We need a belt deck for the carts of our new linear parcel sorter. It's the short endless belt on top of each cart that runs across the cart's travel. It takes a parcel on, holds it, and throws it into a chute on either side. Our customers are parcel hubs, and we expect to build 1,500 decks a year. It's a mid-priced product: cost matters, but not as much as a stopped line.

Carts follow each other at a 500 mm pitch, and the gap from one deck to the next should stay under 5 mm wherever parcels ride. Parcels are up to 600 mm along the belt, 400 mm across it and 10 kg. The belt must reach 2.2 m/s both ways. If someone puts a 30 kg parcel on, the structure has to bear those 300 N, but the deck needn't throw it at full speed. Keep the deck within 780 mm long, 115 mm high and 15 kg. It works indoors in paper dust, and every cart comes back upside down under the line.

The cart frame holds the deck with four M6 bolts from below, 588 mm apart along the belt and 409 mm across it. The frame gives you 48 V DC, 10 A at the very most, on a cable with a four-pole M12 socket. An eight-pole M12 carries control, and there's a protective earth that every metal part should reach. Rate the drive at 150 W. A fitter must be able to swap the electronics without touching the belt's tension. We're a sheet-metal and turning shop, and there's no money for hard tooling beyond a couple of cheap dies.

## Design

X runs along the belt, Y across it, and Z up from the cart frame's seat.

**1. What the belt has to pull**

- A 10 kg parcel drags the belt on its support with about 10 × 9.81 × 0.3 = 29 N.
- At a friction of 0.5, the parcel can follow 4.9 m/s². Belt and rollers add about 4 kg at the rim, so accelerating takes 14 × 4.9 = 69 N.
- Together that is 98 N. On a 50 mm roller with a 2 mm belt the lever is 26 mm, so the drive needs 2.5 N m in bursts and 0.8 N m steadily.
- 2.2 m/s at 26 mm is about 800 rpm. At 150 W that gives 1.8 N m rated. I set the peak at 4.5 N m, or 173 N at the belt.
- The driver's speed limit is 840 rpm. At 800 rpm the belt would be 1 % short, with 2.18 m/s, and slower still if its ply runs at the roller's own radius of 25 mm. 840 rpm gives 2.2 m/s even then.

**2. The motor goes inside a roller**

- A motor beside the deck needs a toothed belt outside the side plate. Narrowing the parcel belt could make room for its pulleys, but it adds a second belt to tension and to keep free of dust.
- A motor underneath has 47 mm below the return run. Raising the deck to the 115 mm limit gives 61 mm, which a 60 mm motor fills, with no running clearance to speak of.
- A geared roller would fit, but its backlash would be struck at every reversal. Direct drive is enough: 4.5 N m over a gap of 19.2 mm radius and 150 mm length is 13 kPa of shear, reasonable for short bursts.

So the drive roller holds a 37.8 mm stator on a fixed shaft, with magnets in a steel sleeve around it. The air gap is 0.6 mm. One honed sleeve bore lines up the magnets and the covers of both motor bearings.

**3. A sliding bed carries the parcel**

Eight 30 × 1.5 mm steel support rollers would weigh 3.7 kg before their sixteen bearings, which uses up the mass margin. A 2 mm aluminium bed, hard anodised against wear, does the job.

- It rests on three channels, with a largest clear span of 213 mm. A 300 N line load there gives 300 × 213 / 4 / 272 mm³ = 59 MPa and a bow of about 3 mm.
- The bed is 500 mm long. That leaves 25 mm to the idler when the idler is drawn fully back.

**4. Keeping a short, wide belt straight**

The belt is 430 mm wide on 640 mm centres, so a crown would steer it poorly while parcels push it sideways. A 6 × 4 mm rib inside the belt runs in a groove in each roller, with 1 mm free on each side. It passes through a 12 mm slot between the bed and a narrow edge rail.

**5. Tension, grip and take-up**

- The belt is made 1433 mm long and stretched to 1437. At 3 N/mm per 1 %, that is 430 × 3 × 0.285 = about 365 N in each run.
- With half a turn of wrap and a friction of 0.3, the knurled tube passes about 320 N, against 173 N at peak torque.
- The idler slides 20 mm back, to lift out the rib, and 9 mm on, for a long or aged belt. An M5 jack screw on each side pushes it with 365 N. At the lug's tenon that gives 365 × 8.5 / 41.7 mm³ = 74 MPa in S235.
- Once set, M6 screws clamp the idler shaft to the webs. Its near journal, 15 mm thick, has the longer lever and sees 365 × 40 / 331 mm³ = 44 MPa.

**6. Holding the motor's reaction**

The torque reverses all day, so a shaft held only by loose flats would hammer. An M15 × 1 nut clamps keeper, web, spacer and bearing ring against the shaft's shoulder with about 8 kN. At a friction of 0.15 and a radius of 8.25 mm, that holds about 10 N m. The S355 keeper's closed eye is the backup if the nut slackens. At the far end, a sprung stub shaft gives way while the plate goes on, and is then screwed fast.

**7. Side plates that also close the gap**

Each plate is 2 mm steel, with an inward foot for the cart bolts and an outward top flange with a lip. Its ends are rolled down at 30 mm radius, so parcels pass over a curve. A soft strip on the far lip reaches to 3 mm from the next deck. The near plate's rolled ends stand 5 mm further out than the far plate's, past which the strip has to slide in. If both were alike, 9 mm would stay open there; this leaves 4 mm.

**8. Electronics that drop out**

The driver sits under the return run. A cover spans the webs and clears the belt by 5 mm. The board, brake resistor and sockets all sit on a tray, which four M4 screws hold from below. The motor lead enters through an oval in the near web, and its plug is small enough to pass the shaft nut, so the roller can be potted and tested complete. When the supply can't take braking energy back, a 10 ohm resistor takes 54² / 10 = 292 W, with a thermal fuse in series.

**Making, at 1,500 a year**

- Side plates, bed, rail, channels, tray and cover: laser cut and folded. In channels, tray and cover, holes close to a fold are drilled afterwards. Slots take up the scatter of the folds.
- Covers, shafts, sleeve and spacers: turned. The main shaft's seats and the sleeve's outside are ground. Both rollers use the same grooved cover.
- Strip and strip holder: extruded, the only two dies.
- Bought: belt, stator, magnets, 6002-2RS bearings, connectors and fasteners.
- Powder coat is masked at the clamps and earth points, so earth reaches the plates, channels and shafts. The strip holder, the far lip, the bed, the edge rail and the brake resistor's feet are also left bare where a screw clamps them, since paint or anodising would cut them off. So are the rollers' anodised covers where they touch bearing and tube, and the bonding compound is kept off the shoulders of the idler's covers.

**Assembly**

1. Build and test the drive roller. Build the idler, and the driver on its tray.
2. Screw bed and rail to the channels and drive in the spring pins. Fix this deck and the driver's cover to the near plate.
3. Clamp both rollers to the near plate, so that they stand by themselves.
4. Draw the belt on from the open side with the idler back.
5. Fit the far plate, then the tray, motor plug and earth strap.
6. Turn both jack screws equally, run the belt both ways, and lock everything.

**Check against the brief**

- Gap under 5 mm: met on the straight as drawn, at 3 mm along the 625 mm strip and 9 − 5 = 4 mm at the rolled ends. Whether the last 1 mm covers the scatter of folds, bolt holes and cart pitch has to be worked out. Where the line turns to its return run, the decks ride on the outside. If the carts hinge below them, they tip apart and the gap opens. A climb in the line would close it, but the brief names none. The near ends pass 2.4 mm beside the ends of the neighbour's strip, so the carts' sideways play is to be tested.
- Parcel 600 × 400 mm: met, with 640 × 430 mm of flat belt.
- 2.2 m/s: met by calculation at the driver's limit of 840 rpm, since 88 rad/s × 25 mm = 2.2 m/s. At 1.8 N m the hot winding then takes about 42 V of the bridge's 45.6 V. To be tested with the motor hot.
- Throwing 10 kg: missed at full speed by calculation, to be tested. Reaching 2.2 m/s within half the belt, 320 mm, takes 7.6 m/s², a parcel friction of 0.77. At 0.5 the parcel leaves at about 1.8 m/s. The belt needs a top that grips parcels at 0.77 or more, and the motor's torque near full speed has to be worked out for it.
- 300 N: met by calculation for a load across the bed's full width, at 59 MPa where 5052-H32 yields at 130 MPa or more. A small 30 kg parcel bends a narrower strip of bed, which is to be calculated and tested.
- Length: met at 694 mm, or 703 with the idler fully out, of 780. Height: met at 101 mm of 115.
- Mass: estimated at 13 to 14 kg of the 15 allowed, to be weighed.
- 48 V, 10 A, 150 W: the motor is rated for 48 V and 150 W. The driver's limit of 10 A from the supply is to be tested. That the motor holds 150 W inside the closed roller isn't shown; its heating needs a sum and a test.
- Cart bolts and M12 connectors: met for the 6.6 mm holes at 588 × 409 mm, the four-pin power plug (12 A) and the eight-pole control socket. The bolts' nuts, above the feet, aren't in the model yet.
- Earth on every metal part: met for the strip holder, since holder and lip are bare under its screws. To be tested for the bed, the edge rail and the brake resistor, which are anodised and bare only where a screw clamps them, and for the rollers, which are earthed through their bearings' conductive grease.
- Upside-down return: met. Every piece is fastened or shut in, and the belt is held by its tension.
- Paper dust: sealed bearings, to be tested.
- Electronics swap: met for the driver and everything on its tray, if the cart frame is open below it. Four screws, the plugs and the earth strap come off, and the belt stays tensioned. Missed for the motor's sensor board, which sits inside the roller, so the belt has to come off first. Does the buyer accept changing that board with the whole roller?
- Tooling: met with two profile dies. Cost: not costed, to be done before release.
- Stopped line: open. The life of belt and bearings, and the time it takes to change a deck, must still be established.

**Trade-offs I accept**

- Changing the belt means taking off the far plate.
- The belt may grow only about 2 mm, by estimate, before it needs setting again.
- The motor's heat has to leave through a closed roller, so the driver cuts its current from 110 °C in the winding. What that leaves of the 150 W stays open.
- The motor's cores turn on an 8 mm radius at the shaft's end.
- The cable ovals lie 2.5 mm from the foot's bend and may distort slightly.

The model that follows doesn't have the belt's grippier top, or any change to the motor and its sensor board. Its release waits for that top, the sum of the torque for it, the other open points above, and the buyer's answer.

design.py (build123d, millimetres) builds the pieces and their assembly, and ends with product, the parts list, where each made piece names the folder of its shop programs. Its other words: bodies: what moves as one, the first standing still; joins: how the copies of a body hold; joints: a tree, each at 0 in the pose drawn; after: joints that move first; holds_by: the pair that keeps a setting, or hand, or load; couples: gears, screws, belts and cables; cables: drawn only; order: each copy with the way it comes from, and how far; show: about six seconds of the product at work; part_of: the larger machine; carries: the load of its use; yearly: how many are made in a year; spec: the ratings, loads, sizes and flows of such a product; drives: what moves each axis; tools: tool points with their payload. Part 1 of 3:

FILE: design.py
"""Belt deck of a linear cross-belt parcel sorter, 500 mm cart pitch.

X is belt travel (drive roller at -X), Y the roller axis, Z up. Round pieces are built along their own z.
"""
import math

from build123d import *


# ---- Deck
CENTRES = 640  # between the rollers, belt tensioned
DRIVE_X, IDLER_X = -CENTRES / 2, CENTRES / 2
AXIS_Z = 74
WEB_Y = 220  # inner face of each side plate
ROLLER_D, ROLLER_L = 50, 435
BELT_W, BELT_T = 430, 2
RIB_BASE, RIB_TIP, RIB_H = 6, 4, 4  # K6 guide rib inside the belt
SHEET_T, BEND_R = 2, 2
M4_CLEAR, M6_CLEAR = 4.5, 6.6
FOLD_PLAY = 1.4  # round a screw whose place depends on two folds
LEAD_IN, TAPER_L = 0.5, 1  # chamfer on bores, spigots and shaft ends; cone at a small step

# ---- Side plates; "out" is measured from the web's inner face
PLATE_H, FOLD_L = 96, 625
FLANGE_OUT = 21
LIP_Z = 81  # lower edge of the lip
FOOT_W, FOOT_CORNER = 25, 3
GUARD_X, GUARD_R, SKIRT_Z = 313, 30, 38
GUARD_OUT = {-1: 30.5, 1: 25.5}  # near and far, which leaves 4 between two carts; the gap strip slides in past the far one
GUARD_Z = PLATE_H - GUARD_R
RELIEF_INNER, RELIEF_OUTER = 16, 4  # degrees of the guard's curve before it widens; bend reliefs
WEB_GAP, WEB_END_Z = 0.4, 90  # root gap between web and guard; the seam is welded and dressed, and drawn open
EDGE_R = 1.5
NOTCH_W, NOTCH_Z = 20, 89
LIP_HOLE_X, LIP_HOLE_Z = [290 * k / 3 for k in (-3, -1, 1, 3)], 87
CART_X, CART_Z = 294, (33.5, 17.5)  # M6 holes for the cart frame
LEVEL_X, LEVEL_PITCH = 198.5, 70  # the pair beside the oval carries the driver
FOOT_HOLE_IN = 15.5
OVAL_W, OVAL_H, OVAL_R, OVAL_Z = 35, 19, 8, 16
EARTH_X, EARTH_Z = -229.5, 8.5  # the far plate's hole takes the earth screw

# ---- Take-up
LUG_X, LUG_T, LUG_H, LUG_L, LUG_R = 269, 5, 14, 16, 4
TENON_H, TENON_PLAY = 10, 0.3
JACK_OUT = 10.5
JACK_Y = WEB_Y + JACK_OUT
JACK_D, JACK_PITCH, JACK_L, JACK_TIP = 5, 0.8, 40, 3.8  # ISO 4017
TAKE_UP, RESERVE = 20, 9  # slot behind the lip: back, to lift the belt's rib out; on, for a belt 10 long (ISO 15147) that ages 0.5 %
SLOT_PLAY = 0.3  # round a shaft's end in a cut hole
SLIDE_T, SLIDE_EYE, SLIDE_W, SLIDE_REACH, EAR_H, EAR_R = 3, 18, 14, 23, 13.5, 5  # the jack screw pushes the slide's ear
STRETCH = 0.5  # what a new belt still gives beyond its working tension

# ---- Shaft ends and keepers
SHAFT_D, FLATS, FLATS_PLAY = 15, 12, 0.06
SLIP = 0.03  # off the shaft, under a ring that stands still or a part that is bonded
JOURNAL_D, SHAFT_FLATS = SHAFT_D - SLIP, FLATS - FLATS_PLAY
SHAFT_END_Y, STUB_END_Y = 229.5, 224.5
KEEPER_T, KEEPER_EYE, KEEPER_W, KEEPER_HOLES = 3, 24, 16, (32, 56)
KEEPER_BORE, KEEPER_CORNER, KEEPER_BLEND = 16, 1.5, 20  # a closed eye: only its flats touch the shaft
KEEPER_Y = WEB_Y + SHEET_T + KEEPER_T
NUT_AF, NUT_H, NUT_PITCH, THREAD_L = 19, 4, 1, 6.5  # M15 x 1; at 20 N m it clamps keeper, web, spacer and bearing with 8 kN
END_CORE, END_TAP_L, END_DRILL_L = 5, 12, 16  # M6 in the stub and in both ends of the idler's shaft

# ---- Slider bed and cross members
BED_L, BED_Z = 500, AXIS_Z + ROLLER_D / 2
BED_END_Z = 66
BED_SIDE_Z, CORNER_GAP = BED_END_Z, 1
RIB_SLOT_W = 12  # between bed and edge rail
MEMBER_PITCH, MEMBER_Z = 223, BED_Z - SHEET_T  # in line with the lip's notches
MEMBER_X = (-MEMBER_PITCH, 0, MEMBER_PITCH)
MEMBER_BACK = BED_L / 2 - SHEET_T - MEMBER_PITCH  # from the frame screw to the back of the channel
MEMBER_T = 3  # also its bend radius
MEMBER_TOP_W, MEMBER_FOOT_W, MEMBER_TAB_W, MEMBER_FOOT_Z = 30, 25, 45, 58
FRAME_SCREW_Z = AXIS_Z  # the screws pass under the strip holder
BED_SCREW_Y, BED_SCREW_Z = (-160, -80, 80, 160), 81.5
RAIL_SCREW_Y = -204.5
PIN_D, PIN_L, PIN_AT, PIN_PROUD = 3, 10, 13, 1  # ISO 8752, in each tab beside its screw; it locates the side plate
MEMBER_WAY = (1, -1, -1)  # along X, the way that each channel opens
PIN_X = [x + way * PIN_AT for x, way in zip(MEMBER_X, MEMBER_WAY)]

# ---- Rollers; depths run inward from the roller's end face
END_Y = ROLLER_L / 2
RIM = 1  # chamfer of the end faces
GROOVE_AT, GROOVE_W, GROOVE_FLOOR, GROOVE_D = 24, 8, 6, 40
RIB_Y = GROOVE_AT - END_Y
GROOVED_HEAD, PLAIN_HEAD = 33, 5
TUBE_WALL, TUBE_SEAT, SPIGOT_L = 2, 46.6, 12
TUBE_L = ROLLER_L - GROOVED_HEAD - PLAIN_HEAD
KNURL_DEPTH, KNURL_MARGIN = 0.2, 20  # diamond knurl of the drive roller's tube, plain over the covers; drawn smooth
PRESS, BONDED_D, FREE_D = 0.05, 46.45, 45  # interference of the stub cover, twice IT7; what is bonded into the tube, and what lies free in it
TUBE_SPIGOT_D = TUBE_SEAT - SLIP  # a spigot that lies over a bearing slides in and is bonded, so that it doesn't squeeze the raceway
BEARING_D, BEARING_W, BEARING_PRESS = 32, 9, 0.01  # 6002-2RS C3 in an M7 seat, which takes 6 um of its 11 to 25 um of clearance
BEARING_SEAT = BEARING_D - BEARING_PRESS
COVER_LIP, COVER_HOLE, COVER_BORE = 2.5, 24, 34
RECESS_D = 32  # in the grooved cover, whose bearing lies under the tube's end, so that the spigot carries no bending
NEAR_BEARING_Y, FAR_BEARING_Y = GROOVED_HEAD + BEARING_W - END_Y, END_Y - COVER_LIP - BEARING_W  # inner faces
BORE_GROOVE_D, BORE_GROOVE_W, BORE_CLIP_T, BORE_EDGE = 33.7, 1.3, 1.2, 4  # DIN 472 32 x 1.2
SHAFT_GROOVE_D, SHAFT_GROOVE_W, SHAFT_CLIP_T = 14.3, 1.1, 1  # DIN 471 15 x 1
IDLER_BODY_D, IDLER_NECK_D, IDLER_FLATS = 20, 12, 9
ROLLER_FLOAT = 0.6  # of the idler on its shaft

# ---- Motor in the drive roller: 12 slots, 10 poles, air gap 0.6
# Between its bearings, 218 apart, the shaft has 11 900 N/mm against the magnets' pull of 2 300 N/mm.
# The winding fills 42 % of each slot of 23.3 mm2 with 170 g of copper; the teeth carry 1.85 T. It gives 0.47 N m an ampere rms.
# At 110 C, 1.8 N m at 800 rpm takes 3.8 A and 40 V of the bridge's 45.6; 4.5 N m takes 9.5 A, and holds to 550 rpm on a supply of 10 A.
TURNS, WIRE_D, WINDING_OHMS = 11, 0.75, 1.12  # round each tooth; between two phases at 20 C
SLOTS, POLES = 12, 10
STATOR_D, STATOR_BORE, STATOR_L, STATOR_Y = 37.8, 20, 150, -126
YOKE_D, TOOTH_W, SHOE_T, SLOT_MOUTH, OVERHANG = 23.4, 3.8, 1.2, 2, 7
SLEEVE_BORE, SLEEVE_SPIGOT, SLEEVE_L = 43, 8, 213.5
SLEEVE_SPIGOT_D = SLEEVE_BORE - SLIP
SLEEVE_Y = GROOVED_HEAD + SPIGOT_L - END_Y
HONED_L = SPIGOT_L + SLEEVE_L + 2  # of the drive roller's tube
GROOVED_L = GROOVED_HEAD + SPIGOT_L + SLEEVE_SPIGOT
MAGNET_T, MAGNET_ARC, MAGNET_L, GLUE = 2, 32, 74, 0.03
MAGNET_Y = (STATOR_Y, STATOR_Y + STATOR_L - MAGNET_L)
CAGE_T, CAGE_BAND, CAGE_SEAM, WINDOW_ARC, WINDOW_PLAY = 1, 4, 6, 32.5, 0.2  # seam and window in degrees
CAGE_R, CAGE_Y = SLEEVE_BORE / 2 - GLUE, STATOR_Y - CAGE_BAND
CAGE_L = SLEEVE_Y + SLEEVE_L - SLEEVE_SPIGOT - CAGE_Y
MIDDLE_HEAD = 4
MIDDLE_Y = SLEEVE_Y + SLEEVE_L + MIDDLE_HEAD  # outer face of the middle cover
RING_D, RING_BORE, RING_T = 38, 30, 3  # sensor magnet
BOARD_T = 1.6
HALL_D, HALL_BORE, HALL_GAP, HALL_PAD_R = 40, 18.5, 2.5, 16.5
HUB_D, HUB_BORE, HUB_L, HUB_PCD, HUB_SCREWS = 29, 18, 6, 23.5, (30, 150, 270)
HUB_Y = GROOVED_L - END_Y + HALL_GAP + BOARD_T
HUB_FLAT, HUB_FLAT_W = 8.5, 5  # on the shaft, for the hub's set screw
COLLAR_D = 23
SHAFT_SPACER_D, SHAFT_SPACER_BORE, SHAFT_SPACER_L = 20, 15.25, WEB_Y + NEAR_BEARING_Y - BEARING_W
LEAD_BORE, LEAD_BORE_L, MOUTH = 9, 88, 0.3
WIRE_SLOT_Y, WIRE_SLOT_L, WIRE_SLOT_W = -144.5, 18, 7
NTC_D, NTC_L, NTC_AT = 2, 4, (-1.6, 15)  # thermistor on the end turns
SINK_D, SINK_CORE, SINK_BORE, SINK_FINS, SINK_FIN_T, SINK_GAP = 40, 20, 14, 5, 2, 5
SINK_L = SINK_FINS * SINK_FIN_T + (SINK_FINS - 1) * SINK_GAP
SINK_Y = MIDDLE_Y + 2

# ---- Sprung stub shaft at the roller's far end
STUB_RECESS, SPACER_L, SPACER_D, SPACER_BORE = 16, 14, 31.9, 28
STUB_CLIP_AT = STUB_RECESS + 2 * BEARING_W + SPACER_L
STUB_COVER_L = STUB_CLIP_AT + BORE_EDGE
STUB_COLLAR_D, STUB_COLLAR_L, STUB_FLOAT, STUB_L = 20, 3, 1, 60
STUB_GROOVE_Y = END_Y - STUB_CLIP_AT - STUB_FLOAT
SPRING_D, SPRING_WIRE, SPRING_COILS, SPRING_FREE = 19.4, 1.5, 3, 24
SPRING_L = WEB_Y - STUB_COLLAR_L - (END_Y - STUB_RECESS)

# ---- Motor lead
LEAD_Y, LEAD_BEND = -234.5, 8  # only single cores take this bend; screen and jacket begin in the straight sleeve
ELBOW_D, ELBOW_L, ELBOW_R = 12, 10, 5
ELBOW_SPIGOT, ELBOW_SLIT = 8, 0.5  # the slit faces the web
SEAL_IN, SEAL_L = ELBOW_SPIGOT + 1, 10  # the cores are potted in the shaft's bore, behind the elbow
CORE_D, SIGNAL_D, TWIN_D, LAY = 1.8, 2.4, 1.2, 1.3  # wires, and their places side by side
PHASE_AT, HALL_AT, TWIN_AT = [(LAY, LAY), (LAY, -LAY), (-LAY, -LAY)], (-LAY, LAY), (0, 0)  # x and z in the bore
LEAD_SLEEVE_D, LEAD_SLEEVE_L, LEAD_D = 9, 58, 7
BOOT_BORE, JACKET_IN = 7.2, 25
LEAD_X = DRIVE_X + LEAD_BEND + LEAD_SLEEVE_L
LEAD_PLUG_D, LEAD_PLUG_L, LEAD_PLUG_TAIL = 11.5, 24, 10  # it passes the web, the keeper's flats, the shaft's nut and the oval

# ---- Gap strip; "out" is measured from the far lip
STRIP_Z = 94.5
HOLDER_W, HOLDER_H, HOLDER_WALL = 7.5, 14, 1.5
HOLDER_MOUTH, HOLDER_SLOT_OUT = 8, 4
STRIP_OUT, STRIP_T, STRIP_GAP = 15, 2, 0.5
STRIP_LOW_Z, STRIP_STEM, STRIP_PLAY = 81, 3, 0.4

# ---- Driver, under the belt's return run and between the two ovals
DRIVER_X = -LEVEL_X
TRAY_Y0, TRAY_Y1, TRAY_Z = -150, 52, 4
CASE_W, CASE_Z = 140, 42
COVER_T, COVER_FOOT, COVER_PLAY = 1.5, 16, 0.3
COVER_TAB_W, COVER_RIM_Z = 100, 26
TRAY_W = CASE_W + 2 * COVER_FOOT
TRAY_SCREWS = [(sx * 79, y) for sx in (-1, 1) for y in (TRAY_Y0 + 25, TRAY_Y1 - 25)]
BOARD_W, BOARD_L, BOARD_R = 96, 136, 3
BOARD_X, BOARD_Y = 18, (TRAY_Y0 + TRAY_Y1) / 2  # x from the driver's middle
STANDOFF_D, STANDOFF_L = 4.2, 6
BOARD_Z = TRAY_Z + STANDOFF_L
BOARD_HOLES = [(sx * 43, sy * 63) for sx in (-1, 1) for sy in (-1, 1)]
PAD_W, PAD_L, PAD_AT = 50, 20, (-17, -24)  # thermal pad under the power stage
# JST plugs on the board: poles, pitch, depth, height of the header, height when mated
VH, XH = (3.96, 8.5, 9.4, 16.5), (2.5, 5.8, 7, 9.8)
VH_PIN_HOLE = 1.7
PLUGS = {"Motor": (4, *VH), "Hall": (7, *XH), "Power": (3, *VH), "Control": (8, *XH), "Brake": (2, *VH)}
PLUG_AT = {"Motor": (-20, -60), "Hall": (6, -60), "Power": (-24, 60), "Control": (24, 60), "Brake": (-39, 33)}
PORT_Z, SOCKET_HOLE = 18.5, 16.25
POWER_AT, CONTROL_AT = (BOARD_X + PLUG_AT[name][0] for name in ("Power", "Control"))
# Brake resistor of 50 W in an aluminium housing
BRAKE_OHMS, RESISTOR_AT = 10, (-50, BOARD_Y + PLUG_AT["Brake"][1])
RESISTOR_W, RESISTOR_L, RESISTOR_H, RESISTOR_FOOT, RESISTOR_LUGS = 15, 50, 16, 2.5, 33
RESISTOR_HOLES = [(s * 10.7, s * 19.85) for s in (-1, 1)]
# Thermal fuse, on the resistor's first foot and against its side; places are measured from the foot's screw
FUSE_W, FUSE_L, FUSE_H, FUSE_FROM, FUSE_TAB = -2 * RESISTOR_HOLES[0][0] - RESISTOR_W, 18, 7, 6, 0.8
FUSE_PINS, FUSE_TOP = (9, 21), 11

# ---- Standard parts
BUTTON_HEAD = {3: (5.7, 1.65, 2), 4: (7.6, 2.2, 2.5), 5: (9.5, 2.75, 3), 6: (10.5, 3.3, 4)}  # ISO 7380: head, height, key
CLINCH = {3: (6.3, 1.5, 4.2), 4: (7.9, 2, 5.4), 5: (8.7, 2, 6.4), 6: (11, 4, 8.7)}  # body, height, hole
CLINCH_SHANK = 0.9
JACK_AF, JACK_HEAD, LOCK_NUT_H = 8, 3.5, 2.5  # M5, ISO 4017 and ISO 4035
SET_SCREW_L = 5  # M3, ISO 4026
WASHER_D, WASHER_T = 18, 1.6  # M6, ISO 7093
EYE_D, EYE_HOLE, TOOTHED_T = 8, 4.3, 0.5  # M4: ring terminal, and toothed washer DIN 6797 A
TERMINAL_T, TERMINAL_REACH, CRIMP_D, CRIMP_BORE, CRIMP_L = 1.6, 14, 4.2, 2.6, 7  # for 2.5 mm2
SOCKET_D, SOCKET_NOSE, SOCKET_TAIL, SOCKET_PINS_L = 16, 10, 9, 4  # M12 panel connector, IEC 61076-2
INLET_THREAD, INLET_NOSE, INLET_BORE, CONTACT_R = 6, 15, 10, 2.75  # its male kind, for the supply
SOCKET_BORE, MOTOR_BORE, BARREL_D, CONTACT_L = 12, 10.5, 8.4, 8
CONTROL_RINGS, MOTOR_RINGS = [(CONTACT_R, 8, 1)], [(1.3, 3, 1.4), (3.1, 7, 0.7)]  # contacts: radius, poles, pin

LOW = (Align.CENTER, Align.CENTER, Align.MIN)
HIGH = (Align.CENTER, Align.CENTER, Align.MAX)
FROM_TOP = (Align.CENTER, Align.MAX)


# ================================================================ sketches

def sheet_section(middle, t=SHEET_T, r=BEND_R):
    """Section of a sheet with square folds, from the corners of its middle line."""
    middle = [Vector(p) for p in middle]
    across = [(b - a).normalized().rotate(Axis.Z, 90) * t / 2 for a, b in zip(middle, middle[1:])]
    shifts = [across[0], *(a + b for a, b in zip(across, across[1:])), across[-1]]
    with BuildSketch() as section:
        Polygon(*[p + s for p, s in zip(middle, shifts)], *[p - s for p, s in zip(middle, shifts)][::-1], align=None)
        for corner, a, b in zip(middle[1:], across, across[1:]):
            inward = (a + b) * math.copysign(1, a.cross(b).Z)
            fillet(section.vertices().sort_by_distance(corner + inward)[0], r)
            fillet(section.vertices().sort_by_distance(corner - inward)[0], r + t)
    return section.sketch


def steps(*lands):
    """Corners (r, z) of a stepped round face, from lands (diameter, from, to)."""
    return [(d / 2, z) for d, z0, z1 in lands for z in (z0, z1)]


def drill_point(d, angle=140):
    return d / 2 / math.tan(math.radians(angle / 2))


def half_section(outside, inside=None, chamfers=()):
    """Half section of a turned piece, with its lead-ins at the corners (diameter, z, size)."""
    inside = inside or [(0, outside[0][1]), (0, outside[-1][1])]
    with BuildSketch() as section:
        Polygon(*outside, *reversed(inside), align=None)
        for d, z, size in chamfers:
            chamfer(section.vertices().sort_by_distance((d / 2, z))[0], size)
    return section.sketch


def shaft_hole(d, across, travel=0):
    """Hole or slot for a shaft end with two flats."""
    with BuildSketch() as hole:
        SlotCenterToCenter(travel, d) if travel else Circle(d / 2)
        Rectangle(2 * d + travel, across, mode=Mode.INTERSECT)
    return hole.sketch


def flats(z0, z1, across=SHAFT_FLATS):
    """What the two flats take off a shaft between z0 and z1."""
    with BuildPart(mode=Mode.PRIVATE) as waste:
        with Locations(*[(0, s * (across + SHAFT_D) / 2, z0) for s in (-1, 1)]):
            Box(2 * SHAFT_D, SHAFT_D, z1 - z0, align=LOW)
    return waste.part


def tapped_end(end):
    """Corners (r, z) of the M6 hole in a shaft's end, from its point outward."""
    way = math.copysign(1, end)
    tapped, drilled = end - way * END_TAP_L, end - way * END_DRILL_L
    return [(0, drilled - way * drill_point(END_CORE)), *steps((END_CORE, drilled, tapped), (6, tapped, end))]


# ================================================================ frame

def side_plate(side):
    """Both side plates; side is -1 for the near one, 1 for the far one."""
    half, outward = SHEET_T / 2, (0, side, 0)
    web, lip = Plane.XZ, Plane.XZ.offset(-side * (FLANGE_OUT - SHEET_T))
    neck_in, neck_out = SHEET_T + BEND_R, FLANGE_OUT - SHEET_T - BEND_R
    with BuildPart() as plate:
        # foot, web, top flange and lip
        middle = [(SHEET_T - FOOT_W, half), (half, half), (half, PLATE_H - half), (FLANGE_OUT - half, PLATE_H - half), (FLANGE_OUT - half, LIP_Z)]
        with BuildSketch(Plane.YZ):
            add(sheet_section([(side * out, z) for out, z in middle]))
        extrude(amount=FOLD_L / 2, both=True)
        fillet(plate.edges().filter_by(Axis.Z).group_by(Axis.Y)[0 if side > 0 else -1], FOOT_CORNER)
        # notches in the lip, for the frame screws and the spanner at the lug, and holes for a strip holder
        with BuildSketch(lip):
            with Locations(*[(x, NOTCH_Z) for x in (*MEMBER_X, LUG_X + LUG_T / 2)]):
                RectangleRounded(NOTCH_W, NOTCH_W, 1, align=FROM_TOP)
            with Locations(*[(x, LIP_HOLE_Z) for x in LIP_HOLE_X]):
                Circle(M4_CLEAR / 2)
        extrude(amount=SHEET_T, dir=outward, mode=Mode.SUBTRACT)
        fillet(plate.edges().filter_by(Axis.Y).filter_by_position(Axis.Z, LIP_Z - 0.1, LIP_Z + 0.1), EDGE_R)
        # the web runs on under both guards
        with BuildSketch(web):
            with Locations((0, GUARD_Z)):
                SlotCenterToCenter(2 * GUARD_X, 2 * (GUARD_R - SHEET_T - WEB_GAP))
                Rectangle(2 * (GUARD_X + GUARD_R - SHEET_T - WEB_GAP), GUARD_Z - SKIRT_Z, align=FROM_TOP)
            with Locations((0, WEB_END_Z)):
                Rectangle(2 * CENTRES, PLATE_H, align=FROM_TOP, mode=Mode.INTERSECT)
        extrude(amount=SHEET_T, dir=outward)
        fillet([plate.edges().filter_by(Axis.Y).sort_by_distance((end * FOLD_L / 2, side * half, SKIRT_Z))[0] for end in (-1, 1)], BEND_R)
        # guards: the top flange is rolled down at both ends, and widens past its reliefs
        with Locations((0, side * (neck_in + neck_out) / 2, PLATE_H)):
            Box(2 * GUARD_X, neck_out - neck_in, SHEET_T, align=HIGH)
        for end in (-1, 1):
            roll = Axis((end * GUARD_X, 0, GUARD_Z), (0, -end, 0))
            for out0, out1, relief in ((0, neck_in, RELIEF_INNER), (neck_in, neck_out, 0), (neck_out, GUARD_OUT[side], RELIEF_OUTER)):
                with BuildSketch(Plane.XY.offset(GUARD_Z)):
                    with Locations((end * (GUARD_X + GUARD_R - half), side * (out0 + out1) / 2)):
                        Rectangle(SHEET_T, out1 - out0)
                revolve(axis=roll, revolution_arc=90 - relief)
            with Locations((end * (GUARD_X + GUARD_R - half), side * GUARD_OUT[side] / 2, SKIRT_Z)):
                Box(SHEET_T, GUARD_OUT[side], GUARD_Z - SKIRT_Z, align=LOW)
        fillet(plate.edges().filter_by(Axis.X).filter_by_position(Axis.Z, SKIRT_Z - 0.1, SKIRT_Z + 0.1).filter_by(lambda e: e.length < SHEET_T + 0.1), EDGE_R)
        # openings of the web
        with BuildSketch(web):
            with Locations(*[(end * CART_X, z) for end in (-1, 1) for z in CART_Z]):
                Circle(M6_CLEAR / 2)
            with Locations((-LEVEL_X, CART_Z[0]), (LEVEL_X, CART_Z[0])):
                with GridLocations(LEVEL_PITCH, 0, 2, 1):
                    Circle(M6_CLEAR / 2)
            with Locations((-LEVEL_X, OVAL_Z)):
                RectangleRounded(OVAL_W, OVAL_H, OVAL_R)
            with Locations((EARTH_X, EARTH_Z)):
                Circle(M4_CLEAR / 2)
            # the first cross member locates the plate; slots take the scatter of the four folds that lie between it and the last
            for places, d in ((MEMBER_X, M6_CLEAR), (PIN_X, PIN_D + SLOT_PLAY)):
                with Locations((places[0], FRAME_SCREW_Z)):
                    Circle(d / 2)
                with Locations(*[(x, FRAME_SCREW_Z) for x in places[1:]]):
                    SlotCenterToCenter(2 * FOLD_PLAY, d)
            with Locations((DRIVE_X, AXIS_Z)):
                Circle((SHAFT_D + SLOT_PLAY) / 2)
            with Locations(*[(DRIVE_X + x, AXIS_Z) for x in KEEPER_HOLES]):
                Circle(CLINCH[4][2] / 2)
            with Locations((IDLER_X + (RESERVE - TAKE_UP) / 2, AXIS_Z)):
                add(shaft_hole(IDLER_NECK_D + SLOT_PLAY, IDLER_FLATS + SLOT_PLAY, TAKE_UP + RESERVE))
            with Locations((LUG_X + LUG_T / 2, AXIS_Z)):
                Rectangle(LUG_T + TENON_PLAY, TENON_H + TENON_PLAY)
        extrude(amount=SHEET_T, dir=outward, mode=Mode.SUBTRACT)
        with Locations(*[(end * CART_X, -side * FOOT_HOLE_IN, 0) for end in (-1, 1)]):
            Cylinder(M6_CLEAR / 2, SHEET_T, align=LOW, mode=Mode.SUBTRACT)
    return plate.part


def make_near_plate():
    return side_plate(-1)


def make_far_plate():
    return side_plate(1)


def make_tension_lug():
    """Its x runs outward from the web's inner face; the tenon is welded in from that side."""
    with BuildPart() as lug:
        with BuildSketch() as flat:
            with Locations((SHEET_T, 0)):
                Rectangle(LUG_L, LUG_H, align=(Align.MIN, Align.CENTER))
            fillet(flat.vertices().group_by(Axis.X)[-1], LUG_R)
            Rectangle(SHEET_T, TENON_H, align=(Align.MIN, Align.CENTER))
            with Locations((JACK_OUT, 0)):
                Circle(JACK_D / 2, mode=Mode.SUBTRACT)  # tapped M5
        extrude(amount=LUG_T)
    return lug.part


def make_tension_slide():
    """Keyed on the idler's flats and clamped on the web with them; z runs outward from the web."""
    half = SLIDE_T / 2
    with BuildPart() as slide:
        with BuildSketch(Plane.XZ):
            add(sheet_section([(0, half), (half - SLIDE_REACH, half), (half - SLIDE_REACH, EAR_H)], SLIDE_T, SLIDE_T))
        extrude(amount=SLIDE_W / 2, both=True)
        fillet(slide.edges().filter_by(Axis.X).group_by(Axis.Z)[-1], EAR_R)
        Cylinder(SLIDE_EYE / 2, SLIDE_T, align=LOW)
        with BuildSketch():
            add(shaft_hole(IDLER_NECK_D + SLOT_PLAY, IDLER_FLATS + SLOT_PLAY))
        extrude(amount=SLIDE_T, mode=Mode.SUBTRACT)
    return slide.part


def make_shaft_keeper(stock=0):
    """A closed eye that keys the shaft to the web and carries the peak torque without the nut; stock is what the laser leaves for the mill."""
    jaws = FLATS - 2 * stock
    eye = shaft_hole(KEEPER_BORE - 2 * stock, jaws)
    with BuildPart() as keeper:
        with BuildSketch() as flat:
            Circle(KEEPER_EYE / 2)
            SlotCenterPoint((KEEPER_HOLES[-1] / 2, 0), (KEEPER_HOLES[-1], 0), KEEPER_W)
            fillet(flat.vertices().filter_by(lambda v: 0 < v.X < KEEPER_EYE), KEEPER_BLEND)
            add(eye, mode=Mode.SUBTRACT)
            fillet(flat.vertices().filter_by(lambda v: abs(abs(v.Y) - jaws / 2) < 0.01), KEEPER_CORNER)
            with Locations(*[(x, 0) for x in KEEPER_HOLES]):
                Circle(M4_CLEAR / 2, mode=Mode.SUBTRACT)
        extrude(amount=KEEPER_T)
    return keeper.part


def bed_part(side, edge_y, screw_d, screws):
    """Sheet under the belt from one side plate to the rib's slot, with a side flange, and two end flanges that are screwed to the outer cross members."""
    half, fold = SHEET_T / 2, SHEET_T + BEND_R + CORNER_GAP
    x, y, z = BED_L / 2 - half, side * (WEB_Y - half), BED_Z - half
    with BuildPart() as bed:
        with BuildSketch(Plane.YZ):
            add(sheet_section([(edge_y, z), (y, z), (y, BED_SIDE_Z)]))
        extrude(amount=BED_L / 2 - fold, both=True)
        with BuildSketch(Plane.XZ.offset(-edge_y)):
            add(sheet_section([(-x, BED_END_Z), (-x, z), (x, z), (x, BED_END_Z)]))
        extrude(amount=WEB_Y - fold - side * edge_y, dir=(0, side, 0))
        with BuildSketch(Plane.XZ):
            for places, d in ((MEMBER_X, 6), (PIN_X, PIN_D)):
                with Locations(*[(at, FRAME_SCREW_Z) for at in places]):
                    SlotCenterToCenter(FOLD_PLAY, d + FOLD_PLAY)
        extrude(amount=WEB_Y, both=True, mode=Mode.SUBTRACT)
        with BuildSketch(Plane.YZ):
            with Locations(*screws):
                Circle((screw_d + FOLD_PLAY) / 2)
        extrude(amount=BED_L, both=True, mode=Mode.SUBTRACT)
    return bed.part


def make_edge_rail():
    return bed_part(-1, RIB_Y - RIB_SLOT_W / 2, 4, [(RAIL_SCREW_Y, FRAME_SCREW_Z)])


def make_slider_bed():
    return bed_part(1, RIB_Y + RIB_SLOT_W / 2, 5, [(y, BED_SCREW_Z) for y in BED_SCREW_Y])


def make_cross_member():
    """A channel that opens toward +x, with a tab at each end for frame screw and pin; its top flange carries bed and edge rail."""
    half, fold = MEMBER_T / 2, 2 * MEMBER_T + CORNER_GAP
    x, y, top, foot = half - MEMBER_BACK, WEB_Y - SHEET_T - half, MEMBER_Z - half, MEMBER_FOOT_Z + half
    tab = MEMBER_TAB_W - MEMBER_BACK
    with BuildPart() as member:
        with BuildSketch(Plane.XY.offset(MEMBER_FOOT_Z + fold)):
            add(sheet_section([(tab, -y), (x, -y), (x, y), (tab, y)], MEMBER_T, MEMBER_T))
        extrude(amount=MEMBER_Z - MEMBER_FOOT_Z - 2 * fold)
        fillet(member.edges().filter_by(Axis.Y).group_by(Axis.X)[-1], FOOT_CORNER)
        with BuildSketch(Plane.XZ):
            add(sheet_section([(MEMBER_TOP_W - MEMBER_BACK, top), (x, top), (x, foot), (MEMBER_FOOT_W - MEMBER_BACK, foot)], MEMBER_T, MEMBER_T))
        extrude(amount=WEB_Y - SHEET_T - fold, both=True)
        # notches for the belt's rib, whichever way round the member lies
        with Locations(*[(0, s * RIB_Y, MEMBER_Z - fold) for s in (-1, 1)]):
            Box(4 * MEMBER_BACK, RIB_SLOT_W, fold, align=LOW, mode=Mode.SUBTRACT)
        # holes for the pins, and for the clinch nuts of frame, bed and edge rail
        with BuildSketch(Plane.XZ):
            with Locations((0, FRAME_SCREW_Z)):
                Circle(CLINCH[6][2] / 2)
            with Locations((PIN_AT, FRAME_SCREW_Z)):
                Circle(PIN_D / 2)
        extrude(amount=WEB_Y, both=True, mode=Mode.SUBTRACT)
        with BuildSketch(Plane.YZ):
            with Locations(*[(at, BED_SCREW_Z) for at in BED_SCREW_Y]):
                Circle(CLINCH[5][2] / 2)
            with Locations(*[(s * RAIL_SCREW_Y, FRAME_SCREW_Z) for s in (-1, 1)]):
                Circle(CLINCH[4][2] / 2)
        extrude(amount=-MEMBER_BACK, mode=Mode.SUBTRACT)
    return member.part


def holder_section():
    """Out from the lip, and up from the screws: a recess for their heads, then a T-slot."""
    with BuildSketch() as section:
        Rectangle(HOLDER_W, HOLDER_H, align=(Align.MIN, Align.CENTER))
        fillet(section.vertices(), 0.5)
        with Locations((HOLDER_WALL, 0)):
            Rectangle(HOLDER_W, HOLDER_MOUTH, align=(Align.MIN, Align.CENTER), mode=Mode.SUBTRACT)
        with Locations((HOLDER_SLOT_OUT, 0)):
            Rectangle(STRIP_T, HOLDER_H - 2 * HOLDER_WALL, align=(Align.MIN, Align.CENTER), mode=Mode.SUBTRACT)
    return section.sketch


def make_strip_holder():
    with BuildPart() as holder:
        with BuildSketch(Plane.YZ):
            add(holder_section())
        extrude(amount=FOLD_L / 2, both=True)
        with BuildSketch(Plane.XZ):
            with Locations(*[(x, 0) for x in LIP_HOLE_X]):
                Circle(M4_CLEAR / 2)
        extrude(amount=-HOLDER_WALL, mode=Mode.SUBTRACT)
    return holder.part


def strip_section():
    """A T-foot, and a soft pleat that closes the gap to the next cart to 3 mm."""
    half, top, low = STRIP_T / 2, STRIP_Z - LIP_HOLE_Z, STRIP_LOW_Z - LIP_HOLE_Z
    inner, outer = HOLDER_W + STRIP_GAP + half, STRIP_OUT - half
    with BuildSketch() as section:
        add(sheet_section([(inner, top - half), (inner, low + half), (outer, low + half), (outer, top - half)], STRIP_T, 1))
        with Locations((inner, top - half), (outer, top - half)):
            Circle(half)
        with Locations((HOLDER_SLOT_OUT, 0)):
            Rectangle(STRIP_T - STRIP_PLAY, HOLDER_H - 2 * HOLDER_WALL - STRIP_PLAY, align=(Align.MIN, Align.CENTER))
            Rectangle(inner - HOLDER_SLOT_OUT, STRIP_STEM, align=(Align.MIN, Align.CENTER))
    return section.sketch


def make_gap_strip():
    with BuildPart() as strip:
        with BuildSketch(Plane.YZ):
            add(strip_section())
        extrude(amount=FOLD_L / 2, both=True)
    return strip.part


def make_belt():
    with BuildPart() as belt:
        with BuildSketch(Plane.XZ):
            SlotCenterToCenter(CENTRES, ROLLER_D + 2 * BELT_T)
            SlotCenterToCenter(CENTRES, ROLLER_D, mode=Mode.SUBTRACT)
        extrude(amount=BELT_W / 2, both=True)
        r, tip = ROLLER_D / 2, ROLLER_D / 2 - RIB_H
        rib = [(RIB_Y - RIB_BASE / 2, r), (RIB_Y - RIB_TIP / 2, tip), (RIB_Y + RIB_TIP / 2, tip), (RIB_Y + RIB_BASE / 2, r)]
        for up in (-1, 1):
            with BuildSketch(Plane.YZ):
                Polygon(*[(y, up * z) for y, z in rib], align=None)
            extrude(amount=CENTRES / 2, both=True)
        for x in (DRIVE_X, IDLER_X):
            with BuildSketch(Plane.YZ.offset(x)):
                Polygon(*rib, align=None)
            revolve(axis=Axis((x, 0, 0), (0, x, 0)), revolution_arc=180)
    return belt.part


# ================================================================ rollers

def seated_tube(near_seat):
    bore, far_seat = ROLLER_D - 2 * TUBE_WALL, TUBE_L - SPIGOT_L - 1
    with BuildPart() as tube:
        with BuildSketch(Plane.XZ):
            add(half_section(steps((ROLLER_D, 0, TUBE_L)),
                             steps((TUBE_SEAT, 0, near_seat), (bore, near_seat, far_seat), (TUBE_SEAT, far_seat, TUBE_L)),
                             [(TUBE_SEAT, z, LEAD_IN) for z in (0, TUBE_L)]))
        revolve(axis=Axis.Z)
    return tube.part


def make_roller_tube():
    """Of the drive roller: knurled for the belt; one honed bore takes the grooved cover and the rotor sleeve."""
    return seated_tube(HONED_L)


def make_idler_tube():
    return seated_tube(SPIGOT_L + 1)


def make_grooved_cover():
    """Near end of both rollers: guide groove, locating bearing, spigots for tube and rotor sleeve."""
    spigot_end, lip, clip_at, pocket = GROOVED_HEAD + SPIGOT_L, GROOVED_HEAD - COVER_LIP, GROOVED_HEAD + BEARING_W, GROOVED_L - RING_T
    with BuildPart() as cover:
        with BuildSketch(Plane.XZ):
            add(half_section(steps((ROLLER_D, 0, GROOVED_HEAD), (TUBE_SPIGOT_D, GROOVED_HEAD, spigot_end), (SLEEVE_SPIGOT_D, spigot_end, GROOVED_L)),
                             steps((RECESS_D, 0, lip), (COVER_HOLE, lip, GROOVED_HEAD), (BEARING_SEAT, GROOVED_HEAD, clip_at + BORE_EDGE),
                                   (COVER_BORE, clip_at + BORE_EDGE, pocket), (RING_D + 2 * GLUE, pocket, GROOVED_L)),
                             [(ROLLER_D, 0, RIM), (TUBE_SEAT, spigot_end, LEAD_IN), (SLEEVE_BORE, GROOVED_L, LEAD_IN),
                              (RECESS_D, 0, LEAD_IN), (BEARING_SEAT, clip_at + BORE_EDGE, LEAD_IN), (RING_D, GROOVED_L, LEAD_IN)]))
            Polygon(*[(d / 2, GROOVE_AT + w / 2) for d, w in ((ROLLER_D, GROOVE_W), (GROOVE_D, GROOVE_FLOOR), (GROOVE_D, -GROOVE_FLOOR), (ROLLER_D, -GROOVE_W))], align=None, mode=Mode.SUBTRACT)
            with Locations((0, clip_at)):
                Rectangle(BORE_GROOVE_D / 2, BORE_GROOVE_W, align=Align.MIN, mode=Mode.SUBTRACT)
        revolve(axis=Axis.Z)
    return cover.part


def bearing_cover(head_d, head_l, spigot_d, spigot_l, rim):
    """A short cover whose bearing goes in from the spigot's side, against a lip."""
    length = head_l + spigot_l
    with BuildPart() as cover:
        with BuildSketch(Plane.XZ):
            add(half_section(steps((head_d, 0, head_l), (spigot_d, head_l, length)),
                             steps((COVER_HOLE, 0, COVER_LIP), (BEARING_SEAT, COVER_LIP, length)),
                             [(head_d, 0, rim), (spigot_d, length, LEAD_IN), (COVER_HOLE, 0, LEAD_IN), (BEARING_SEAT, length, LEAD_IN)]))
        revolve(axis=Axis.Z)
    return cover.part


def make_idler_cover():
    return bearing_cover(ROLLER_D, PLAIN_HEAD, TUBE_SPIGOT_D, SPIGOT_L, RIM)


def make_middle_cover():
    return bearing_cover(FREE_D, MIDDLE_HEAD, SLEEVE_SPIGOT_D, SLEEVE_SPIGOT, RIM)


def make_stub_cover():
    """Far end of the drive roller: room for the spring, then two bearings and their spacer."""
    spigot_end = PLAIN_HEAD + SPIGOT_L
    with BuildPart() as cover:
        with BuildSketch(Plane.XZ):
            add(half_section(steps((ROLLER_D, 0, PLAIN_HEAD), (TUBE_SEAT + PRESS, PLAIN_HEAD, spigot_end - TAPER_L), (FREE_D, spigot_end, STUB_COVER_L)),
                             steps((COVER_HOLE, 0, STUB_RECESS), (BEARING_SEAT, STUB_RECESS, STUB_COVER_L)),
                             [(ROLLER_D, 0, RIM), (FREE_D, STUB_COVER_L, LEAD_IN), (COVER_HOLE, 0, LEAD_IN), (BEARING_SEAT, STUB_COVER_L, LEAD_IN)]))
            with Locations((0, STUB_CLIP_AT)):
                Rectangle(BORE_GROOVE_D / 2, BORE_GROOVE_W, align=Align.MIN, mode=Mode.SUBTRACT)
        revolve(axis=Axis.Z)
    return cover.part


def make_bearing_spacer():
    with BuildPart() as spacer:
        with BuildSketch(Plane.XZ):
            add(half_section(steps((SPACER_D, 0, SPACER_L)), steps((SPACER_BORE, 0, SPACER_L)), [(SPACER_D, z, LEAD_IN) for z in (0, SPACER_L)]))
        revolve(axis=Axis.Z)
    return spacer.part


def make_shaft_spacer():
    """Between the near web and the end bearing's inner ring."""
    with BuildPart() as spacer:
        with BuildSketch(Plane.XZ):
            add(half_section(steps((SHAFT_SPACER_D, 0, SHAFT_SPACER_L)), steps((SHAFT_SPACER_BORE, 0, SHAFT_SPACER_L)),
                             [(d, z, MOUTH) for d in (SHAFT_SPACER_D, SHAFT_SPACER_BORE) for z in (0, SHAFT_SPACER_L)]))
        revolve(axis=Axis.Z)
    return spacer.part


def make_rotor_sleeve():
    """Back iron: one honed bore holds the magnets and both motor bearings in line."""
    with BuildPart() as sleeve:
        with BuildSketch(Plane.XZ):
            add(half_section(steps((BONDED_D, 0, SLEEVE_L)), steps((SLEEVE_BORE, 0, SLEEVE_L)), [(SLEEVE_BORE, z, LEAD_IN) for z in (0, SLEEVE_L)]))
        revolve(axis=Axis.Z)
    return sleeve.part


def cage_windows():
    """From and to along the cage, for each row of magnets."""
    return [(y - CAGE_Y - WINDOW_PLAY / 2, y - CAGE_Y + MAGNET_L + WINDOW_PLAY / 2) for y in MAGNET_Y]


def make_magnet_cage():
    """A rolled ladder that spaces the magnets and stops on the middle cover; its open seam lies at +x, in the middle of a window."""
    with BuildPart(mode=Mode.PRIVATE) as window:
        with BuildSketch(Plane.XZ.rotated((0, 0, -WINDOW_ARC / 2))):
            for z0, z1 in cage_windows():
                with Locations((CAGE_R, z0)):
                    Rectangle(4 * CAGE_T, z1 - z0, align=(Align.CENTER, Align.MIN))
        revolve(axis=Axis.Z, revolution_arc=WINDOW_ARC)
    with BuildPart() as cage:
        with BuildSketch(Plane.XZ.rotated((0, 0, CAGE_SEAM / 2))):
            with Locations((CAGE_R - CAGE_T, 0)):
                Rectangle(CAGE_T, CAGE_L, align=Align.MIN)
        revolve(axis=Axis.Z, revolution_arc=360 - CAGE_SEAM)
        with PolarLocations(0, POLES):
            add(window.part, mode=Mode.SUBTRACT)
    return cage.part


def main_shaft_lands():
    """Diameter, from, to along Y: nut and end bearing, sensor hub, collar, stator, middle bearing, heat sink."""
    collar_y, stator_end = HUB_Y + HUB_L, STATOR_Y + STATOR_L + OVERHANG
    return [(JOURNAL_D, -SHAFT_END_Y, NEAR_BEARING_Y), (HUB_BORE - SLIP, NEAR_BEARING_Y, collar_y), (COLLAR_D, collar_y, STATOR_Y),
            (STATOR_BORE - SLIP, STATOR_Y, stator_end - TAPER_L), (JOURNAL_D, stator_end, SINK_Y - TAPER_L), (SINK_BORE - SLIP, SINK_Y, SINK_Y + SINK_L)]


def make_main_shaft():
    """Its z is the deck's Y; the wire slot and the hub's flat face +y. The near end is threaded for the nut."""
    lands, bore_end = main_shaft_lands(), LEAD_BORE_L - SHAFT_END_Y
    with BuildPart() as shaft:
        with BuildSketch(Plane.XZ):
            add(half_section(steps(*lands), [*steps((LEAD_BORE, -SHAFT_END_Y, bore_end)), (0, bore_end + drill_point(LEAD_BORE)), (0, lands[-1][2])],
                             [(JOURNAL_D, -SHAFT_END_Y, LEAD_IN), (SINK_BORE, lands[-1][2], LEAD_IN), (LEAD_BORE, -SHAFT_END_Y, MOUTH)]))
        revolve(axis=Axis.Z)
        add(flats(-SHAFT_END_Y, -WEB_Y), mode=Mode.SUBTRACT)
        with BuildSketch(Plane.XZ):
            with Locations((0, WIRE_SLOT_Y)):
                SlotOverall(WIRE_SLOT_L, WIRE_SLOT_W, rotation=90)
        with BuildSketch(Plane.XZ.offset(-HUB_FLAT)):
            with Locations((0, HUB_Y + HUB_L / 2)):
                Rectangle(COLLAR_D, HUB_FLAT_W)
        extrude(amount=-COLLAR_D, mode=Mode.SUBTRACT)
    return shaft.part


def make_stub_shaft():
    """Its z is the deck's Y."""
    start, collar = STUB_END_Y - STUB_L, WEB_Y - STUB_COLLAR_L
    with BuildPart() as shaft:
        with BuildSketch(Plane.XZ):
            add(half_section(steps((JOURNAL_D, start, collar), (STUB_COLLAR_D, collar, WEB_Y), (JOURNAL_D, WEB_Y, STUB_END_Y)),
                             [(0, start), *tapped_end(STUB_END_Y)], [(JOURNAL_D, z, LEAD_IN) for z in (start, STUB_END_Y)]))
            with Locations((SHAFT_GROOVE_D / 2, STUB_GROOVE_Y - SHAFT_GROOVE_W)):
                Rectangle(SHAFT_D, SHAFT_GROOVE_W, align=Align.MIN, mode=Mode.SUBTRACT)
        revolve(axis=Axis.Z)
        add(flats(WEB_Y, STUB_END_Y), mode=Mode.SUBTRACT)
    return shaft.part


def idler_shoulder(side):
    return NEAR_BEARING_Y + ROLLER_FLOAT / 2 if side < 0 else FAR_BEARING_Y - ROLLER_FLOAT / 2


def make_idler_shaft():
    """Its z is the deck's Y. The flats of both necks run in the slots, and a screw draws each journal's end against its web."""
    near, far = idler_shoulder(-1), idler_shoulder(1)
    with BuildPart() as shaft:
        with BuildSketch(Plane.XZ):
            add(half_section(steps((IDLER_NECK_D, -STUB_END_Y, -WEB_Y), (JOURNAL_D, -WEB_Y, near), (IDLER_BODY_D, near, far), (JOURNAL_D, far, WEB_Y), (IDLER_NECK_D, WEB_Y, STUB_END_Y)),
                             [*reversed(tapped_end(-STUB_END_Y)), *tapped_end(STUB_END_Y)],
                             [(d, s * z, size) for d, z, size in ((IDLER_NECK_D, STUB_END_Y, LEAD_IN), (JOURNAL_D, WEB_Y, MOUTH)) for s in (-1, 1)]))
        revolve(axis=Axis.Z)
        for z0, z1 in ((-STUB_END_Y, -WEB_Y), (WEB_Y, STUB_END_Y)):
            add(flats(z0, z1, IDLER_FLATS), mode=Mode.SUBTRACT)
    return shaft.part


def hub_screw_places():
    return [(HUB_PCD / 2 * math.cos(math.radians(a)), HUB_PCD / 2 * math.sin(math.radians(a))) for a in HUB_SCREWS]

def make_sensor_hub():
    with BuildPart() as hub:
        with BuildSketch(Plane.XZ):
            add(half_section(steps((HUB_D, 0, HUB_L)), steps((HUB_BORE, 0, HUB_L)), [(d, 0, LEAD_IN) for d in (HUB_D, HUB_BORE)]))
        revolve(axis=Axis.Z)
        with Locations(*hub_screw_places()):
            Cylinder(2 / 2, HUB_L, align=LOW, mode=Mode.SUBTRACT)  # tapped M2
        with BuildSketch(Plane.XZ):
            with Locations((0, HUB_L / 2)):
                Circle(3 / 2)  # tapped M3
        extrude(amount=-HUB_D, mode=Mode.SUBTRACT)
    return hub.part


def make_hall_board():
    with BuildPart() as board:
        with BuildSketch():
            Circle(HALL_D / 2)
            Circle(HALL_BORE / 2, mode=Mode.SUBTRACT)
            with Locations(*hub_screw_places()):
                Circle(2.2 / 2, mode=Mode.SUBTRACT)
        extrude(amount=BOARD_T)
    return board.part


def sink_gaps():
    return [SINK_FIN_T + k * (SINK_FIN_T + SINK_GAP) for k in range(SINK_FINS - 1)]


def make_heat_sink():
    with BuildPart() as sink:
        with BuildSketch(Plane.XZ):
            add(half_section(steps((SINK_D, 0, SINK_L)), steps((SINK_BORE, 0, SINK_L)), [(SINK_BORE, 0, LEAD_IN)]))
            with Locations(*[(SINK_CORE / 2, z) for z in sink_gaps()]):
                Rectangle(SINK_D, SINK_GAP, align=Align.MIN, mode=Mode.SUBTRACT)
        revolve(axis=Axis.Z)
    return sink.part


def make_stub_spring():
    with BuildPart() as spring:
        Cylinder(SPRING_D / 2, SPRING_L, align=LOW)
        Cylinder(SPRING_D / 2 - SPRING_WIRE, SPRING_L, align=LOW, mode=Mode.SUBTRACT)
    return spring.part


# ================================================================ bought parts of the motor

def make_stator():
    with BuildPart() as stator:
        with BuildSketch():
            Circle(STATOR_D / 2)
            Circle(STATOR_D / 2 - SHOE_T, mode=Mode.SUBTRACT)
            with PolarLocations(STATOR_D / 2, SLOTS, start_angle=180 / SLOTS):
                Rectangle(4 * SHOE_T, SLOT_MOUTH, mode=Mode.SUBTRACT)
            Circle(YOKE_D / 2)
            with PolarLocations(0, SLOTS):
                Rectangle(STATOR_D / 2 - SHOE_T / 2, TOOTH_W, align=(Align.MIN, Align.CENTER))
            Circle(STATOR_BORE / 2, mode=Mode.SUBTRACT)
        extrude(amount=STATOR_L)
    return stator.part


def make_winding():
    """Twelve coils, one round each tooth, joined in star at the lead end."""
    liner = 0.05
    inner, outer = YOKE_D / 2 + liner, STATOR_D / 2 - SHOE_T - liner
    with BuildPart() as winding:
        with BuildSketch(Plane.XZ):
            with Locations(((inner + outer) / 2, STATOR_L / 2)):
                RectangleRounded(outer - inner, STATOR_L + 2 * OVERHANG, 2)
        revolve(axis=Axis.Z)
        with PolarLocations(STATOR_D / 2, SLOTS):
            Box(STATOR_D / 2, TOOTH_W + 2 * liner, STATOR_L, align=(Align.MAX, Align.CENTER, Align.MIN), mode=Mode.SUBTRACT)
        with Locations((0, 0, -OVERHANG / 2)):
            with PolarLocations(STATOR_D / 2, SLOTS, start_angle=180 / SLOTS):
                Box(STATOR_D / 3, 0.4, 2 * STATOR_L, align=(Align.MAX, Align.CENTER, Align.MIN), mode=Mode.SUBTRACT)
    return winding.part


def make_magnet():
    with BuildPart() as magnet:
        with BuildSketch(Plane.XZ):
            with Locations((SLEEVE_BORE / 2 - MAGNET_T, 0)):
                Rectangle(MAGNET_T - GLUE, MAGNET_L, align=Align.MIN)
        revolve(axis=Axis.Z, revolution_arc=MAGNET_ARC)
    return magnet.part


def make_thermistor():
    with BuildPart() as bead:
        Cylinder(NTC_D / 2, NTC_L, align=LOW)
        fillet(bead.edges().sort_by(Axis.Z)[-1], NTC_D / 4)
    return bead.part


def ring(d, bore, length):
    with BuildPart() as part:
        Cylinder(d / 2, length, align=LOW)
        Cylinder(bore / 2, length, align=LOW, mode=Mode.SUBTRACT)
    return part.part


def make_sensor_magnet():
    return ring(RING_D, RING_BORE, RING_T)


def make_inner_ring():
    with BuildPart() as inner:
        add(ring(20.4, SHAFT_D, BEARING_W))
        chamfer(inner.edges().filter_by(GeomType.CIRCLE).group_by(SortBy.RADIUS)[0], 0.3)
    return inner.part


def make_outer_ring():
    with BuildPart() as outer:
        add(ring(BEARING_D, 21, BEARING_W))
        chamfer(outer.edges().filter_by(GeomType.CIRCLE).group_by(SortBy.RADIUS)[-1], 0.3)
        with Locations((0, 0, 0), (0, 0, BEARING_W)):
            Cylinder(27.5 / 2, 0.5, mode=Mode.SUBTRACT)  # the seals lie below the faces
    return outer.part


def make_shaft_circlip():
    inner, lug, back, gap, wide, eye = SHAFT_GROOVE_D / 2, 3.6, 2.2, 3.3, 3.4, 1.7
    across = (gap + wide) / 2
    with BuildPart() as clip:
        with BuildSketch() as flat:
            with Locations((0, 0.2 * back)):
                Circle(inner + 0.8 * back)
            with Locations((-across, -0.6 * inner), (across, -0.6 * inner)):
                Rectangle(wide, inner + lug, align=FROM_TOP)
            Circle(inner + lug, mode=Mode.INTERSECT)
            Circle(inner, mode=Mode.SUBTRACT)
            Rectangle(gap, inner + 2 * lug, align=FROM_TOP, mode=Mode.SUBTRACT)
            fillet(flat.vertices(), 0.15 * back)
            with Locations(*[(s * across, -math.sqrt((inner + lug - eye) ** 2 - across**2)) for s in (-1, 1)]):
                Circle(eye / 2, mode=Mode.SUBTRACT)
        extrude(amount=SHAFT_CLIP_T)
    return clip.part


def make_bore_circlip():
    outer, lug, back, gap, eye = BORE_GROOVE_D / 2, 5.4, 3.2, 6.6, 2.5
    reach, across = outer - lug + eye, gap / 2 + eye
    turn = math.asin(across / reach)
    with BuildPart() as clip:
        with BuildSketch() as flat:
            Circle(outer + back)
            with Locations((0, -0.2 * back)):
                Circle(outer - 0.8 * back, mode=Mode.SUBTRACT)
            with Locations(Rot(0, 0, math.degrees(turn)) * Pos(-gap / 4, -outer)):
                Rectangle(2 * eye + gap / 2, 2 * lug)
            mirror(about=Plane.YZ)
            Circle(outer, mode=Mode.INTERSECT)
            Rectangle(gap, 2 * outer, align=FROM_TOP, mode=Mode.SUBTRACT)
            fillet(flat.vertices(), 0.2 * back)
            with Locations(*[(s * across, -reach * math.cos(turn)) for s in (-1, 1)]):
                Circle(eye / 2, mode=Mode.SUBTRACT)
        extrude(amount=BORE_CLIP_T)
    return clip.part


def make_lead_seal():
    """Potting round the cores: it seals the motor and takes the lead's pull."""
    with BuildPart() as seal:
        with BuildSketch():
            Circle((LEAD_BORE - SLIP) / 2)
            for d, places in ((CORE_D, PHASE_AT), (SIGNAL_D, [HALL_AT]), (TWIN_D, [TWIN_AT])):
                with Locations(*places):
                    Circle(d / 2, mode=Mode.SUBTRACT)
        extrude(amount=-SEAL_L)
    return seal.part


def make_lead_elbow():
    """A soft boot that turns the single cores toward +x. Its spigot grips in the shaft's bore; it is slit along the inside of the bend, and peels off the cores."""
    outlet = -LEAD_Y - SHAFT_END_Y
    with BuildPart() as elbow:
        Cylinder(ELBOW_D / 2, ELBOW_L, align=LOW)
        fillet(elbow.edges().sort_by(Axis.Z)[-1], ELBOW_R)
        Cylinder((LEAD_BORE + PRESS) / 2, ELBOW_SPIGOT, align=HIGH)
        with BuildSketch(Plane.YZ):
            with Locations((0, outlet)):
                Circle(LEAD_SLEEVE_D / 2)
        extrude(amount=LEAD_BEND)
        with BuildLine(Plane.XZ) as way:
            Line((0, -ELBOW_SPIGOT), (0, outlet - LEAD_BEND))
            CenterArc((LEAD_BEND, outlet - LEAD_BEND), LEAD_BEND, 180, -90)
        with BuildSketch(Plane.XY.offset(-ELBOW_SPIGOT)):
            Circle(BOOT_BORE / 2)
        sweep(path=way.line, mode=Mode.SUBTRACT)
        with Locations((0, 0, outlet)):
            Box(LEAD_BEND, ELBOW_SLIT, outlet + ELBOW_SPIGOT, align=(Align.MIN, Align.CENTER, Align.MAX), mode=Mode.SUBTRACT)
    return elbow.part


def make_lead_sleeve():
    """Moulded over the end of the lead's jacket, and straight; it runs along the web under the top flange."""
    return ring(LEAD_SLEEVE_D, BOOT_BORE, LEAD_SLEEVE_L)


def make_lead_plug():
    """Moulded on the motor lead: a keyed shroud round its pins, a grip and a tail."""
    with BuildPart() as plug:
        Cylinder(LEAD_PLUG_D / 2, LEAD_PLUG_L, align=LOW)
        with Locations((0, 0, LEAD_PLUG_L)):
            Cone(LEAD_PLUG_D / 2 - 1, LEAD_SLEEVE_D / 2, LEAD_PLUG_TAIL, align=LOW)
            Cylinder(LEAD_D / 2, LEAD_PLUG_TAIL, align=LOW, mode=Mode.SUBTRACT)
        Cylinder((MOTOR_BORE + PRESS) / 2, CONTACT_L, align=HIGH)
        chamfer(plug.faces().sort_by(Axis.Z)[0].edges(), LEAD_IN)
        Cylinder(BARREL_D / 2 + 0.1, CONTACT_L, align=HIGH, mode=Mode.SUBTRACT)
        with Locations((0, BARREL_D / 2)):
            Box(0.7, 0.5, CONTACT_L - 1, align=HIGH)
        for r, poles, pin in MOTOR_RINGS:
            with contact_places(poles, r):
                Cylinder(pin / 2, CONTACT_L - 2, align=HIGH)
    return plug.part


# ================================================================ driver

def make_driver_tray():
    """Floor and end walls of the driver's case, and its heat spreader; it drops out of the cover with all the electrics. x = 0 is the driver's middle."""
    half, fold, top = SHEET_T / 2, SHEET_T + BEND_R + CORNER_GAP, CASE_Z - COVER_T - COVER_PLAY
    with BuildPart() as tray:
        with BuildSketch(Plane.YZ):
            add(sheet_section([(TRAY_Y0 + half, top), (TRAY_Y0 + half, TRAY_Z + half), (TRAY_Y1 - half, TRAY_Z + half), (TRAY_Y1 - half, top)]))
        extrude(amount=CASE_W / 2 - COVER_T - FOLD_PLAY / 2, both=True)
        fillet(tray.edges().filter_by(Axis.Y).group_by(Axis.Z)[-1], BEND_R)
        with BuildSketch(Plane.XY.offset(TRAY_Z)):
            with Locations((0, BOARD_Y)):
                RectangleRounded(TRAY_W, TRAY_Y1 - TRAY_Y0 - 2 * fold, FOOT_CORNER)
        extrude(amount=SHEET_T)
        with BuildSketch(Plane.XY.offset(TRAY_Z)):
            with Locations(*TRAY_SCREWS):
                Circle((4 + FOLD_PLAY) / 2)
            with Locations(RESISTOR_AT), Locations(*RESISTOR_HOLES):
                Circle(CLINCH[3][2] / 2)
            with Locations((BOARD_X, BOARD_Y)), Locations(*BOARD_HOLES):
                Circle(STANDOFF_D / 2)
        extrude(amount=SHEET_T, mode=Mode.SUBTRACT)
        with BuildSketch(Plane.XZ.offset(-TRAY_Y0 - SHEET_T)):
            with Locations((0, PORT_Z)):
                Circle(SOCKET_HOLE / 2)
        with BuildSketch(Plane.XZ.offset(-TRAY_Y1)):
            with Locations((POWER_AT, PORT_Z), (CONTROL_AT, PORT_Z)):
                Circle(SOCKET_HOLE / 2)
            with Locations((EARTH_X - DRIVER_X, PORT_Z)):
                Circle(M4_CLEAR / 2)
        extrude(amount=SHEET_T, mode=Mode.SUBTRACT)
    return tray.part


def make_driver_cover():
    """A hat section from web to web, deep over the tray and shallow beyond it; its smooth top faces the belt's return run."""
    half, fold = COVER_T / 2, 2 * COVER_T + CORNER_GAP
    x, y, top, foot = CASE_W / 2 - half, WEB_Y - half, CASE_Z - half, TRAY_Z + SHEET_T + half
    with BuildPart() as cover:
        with BuildSketch(Plane.XZ):
            add(sheet_section([(-TRAY_W / 2, foot), (-x, foot), (-x, top), (x, top), (x, foot), (TRAY_W / 2, foot)], COVER_T, COVER_T))
        extrude(amount=WEB_Y - fold, both=True)
        with BuildSketch(Plane.YZ):
            with Locations((0, COVER_RIM_Z)):
                Rectangle(2 * WEB_Y, CASE_Z, align=FROM_TOP)
            with Locations((BOARD_Y, COVER_RIM_Z)):
                Rectangle(TRAY_Y1 - TRAY_Y0, CASE_Z, align=FROM_TOP, mode=Mode.SUBTRACT)
        extrude(amount=TRAY_W, both=True, mode=Mode.SUBTRACT)
        with BuildSketch(Plane.YZ):
            add(sheet_section([(-y, COVER_RIM_Z), (-y, top), (y, top), (y, COVER_RIM_Z)], COVER_T, COVER_T))
        extrude(amount=COVER_TAB_W / 2, both=True)
        fillet(cover.edges().filter_by_position(Axis.Z, COVER_RIM_Z - 0.1, COVER_RIM_Z + 0.1).filter_by(lambda e: e.length < COVER_T + 0.1), FOOT_CORNER)
        fillet(cover.edges().filter_by(Axis.Z).filter_by(lambda e: abs(e.center().X) > TRAY_W / 2 - 0.1), FOOT_CORNER)
        with Locations(*[(*at, foot) for at in TRAY_SCREWS]):
            Cylinder(CLINCH[4][2] / 2, COVER_T, mode=Mode.SUBTRACT)
        with BuildSketch(Plane.XZ):
            with Locations((0, CART_Z[0])), GridLocations(LEVEL_PITCH, 0, 2, 1):
                Circle(CLINCH[5][2] / 2)
        extrude(amount=WEB_Y, both=True, mode=Mode.SUBTRACT)
    return cover.part
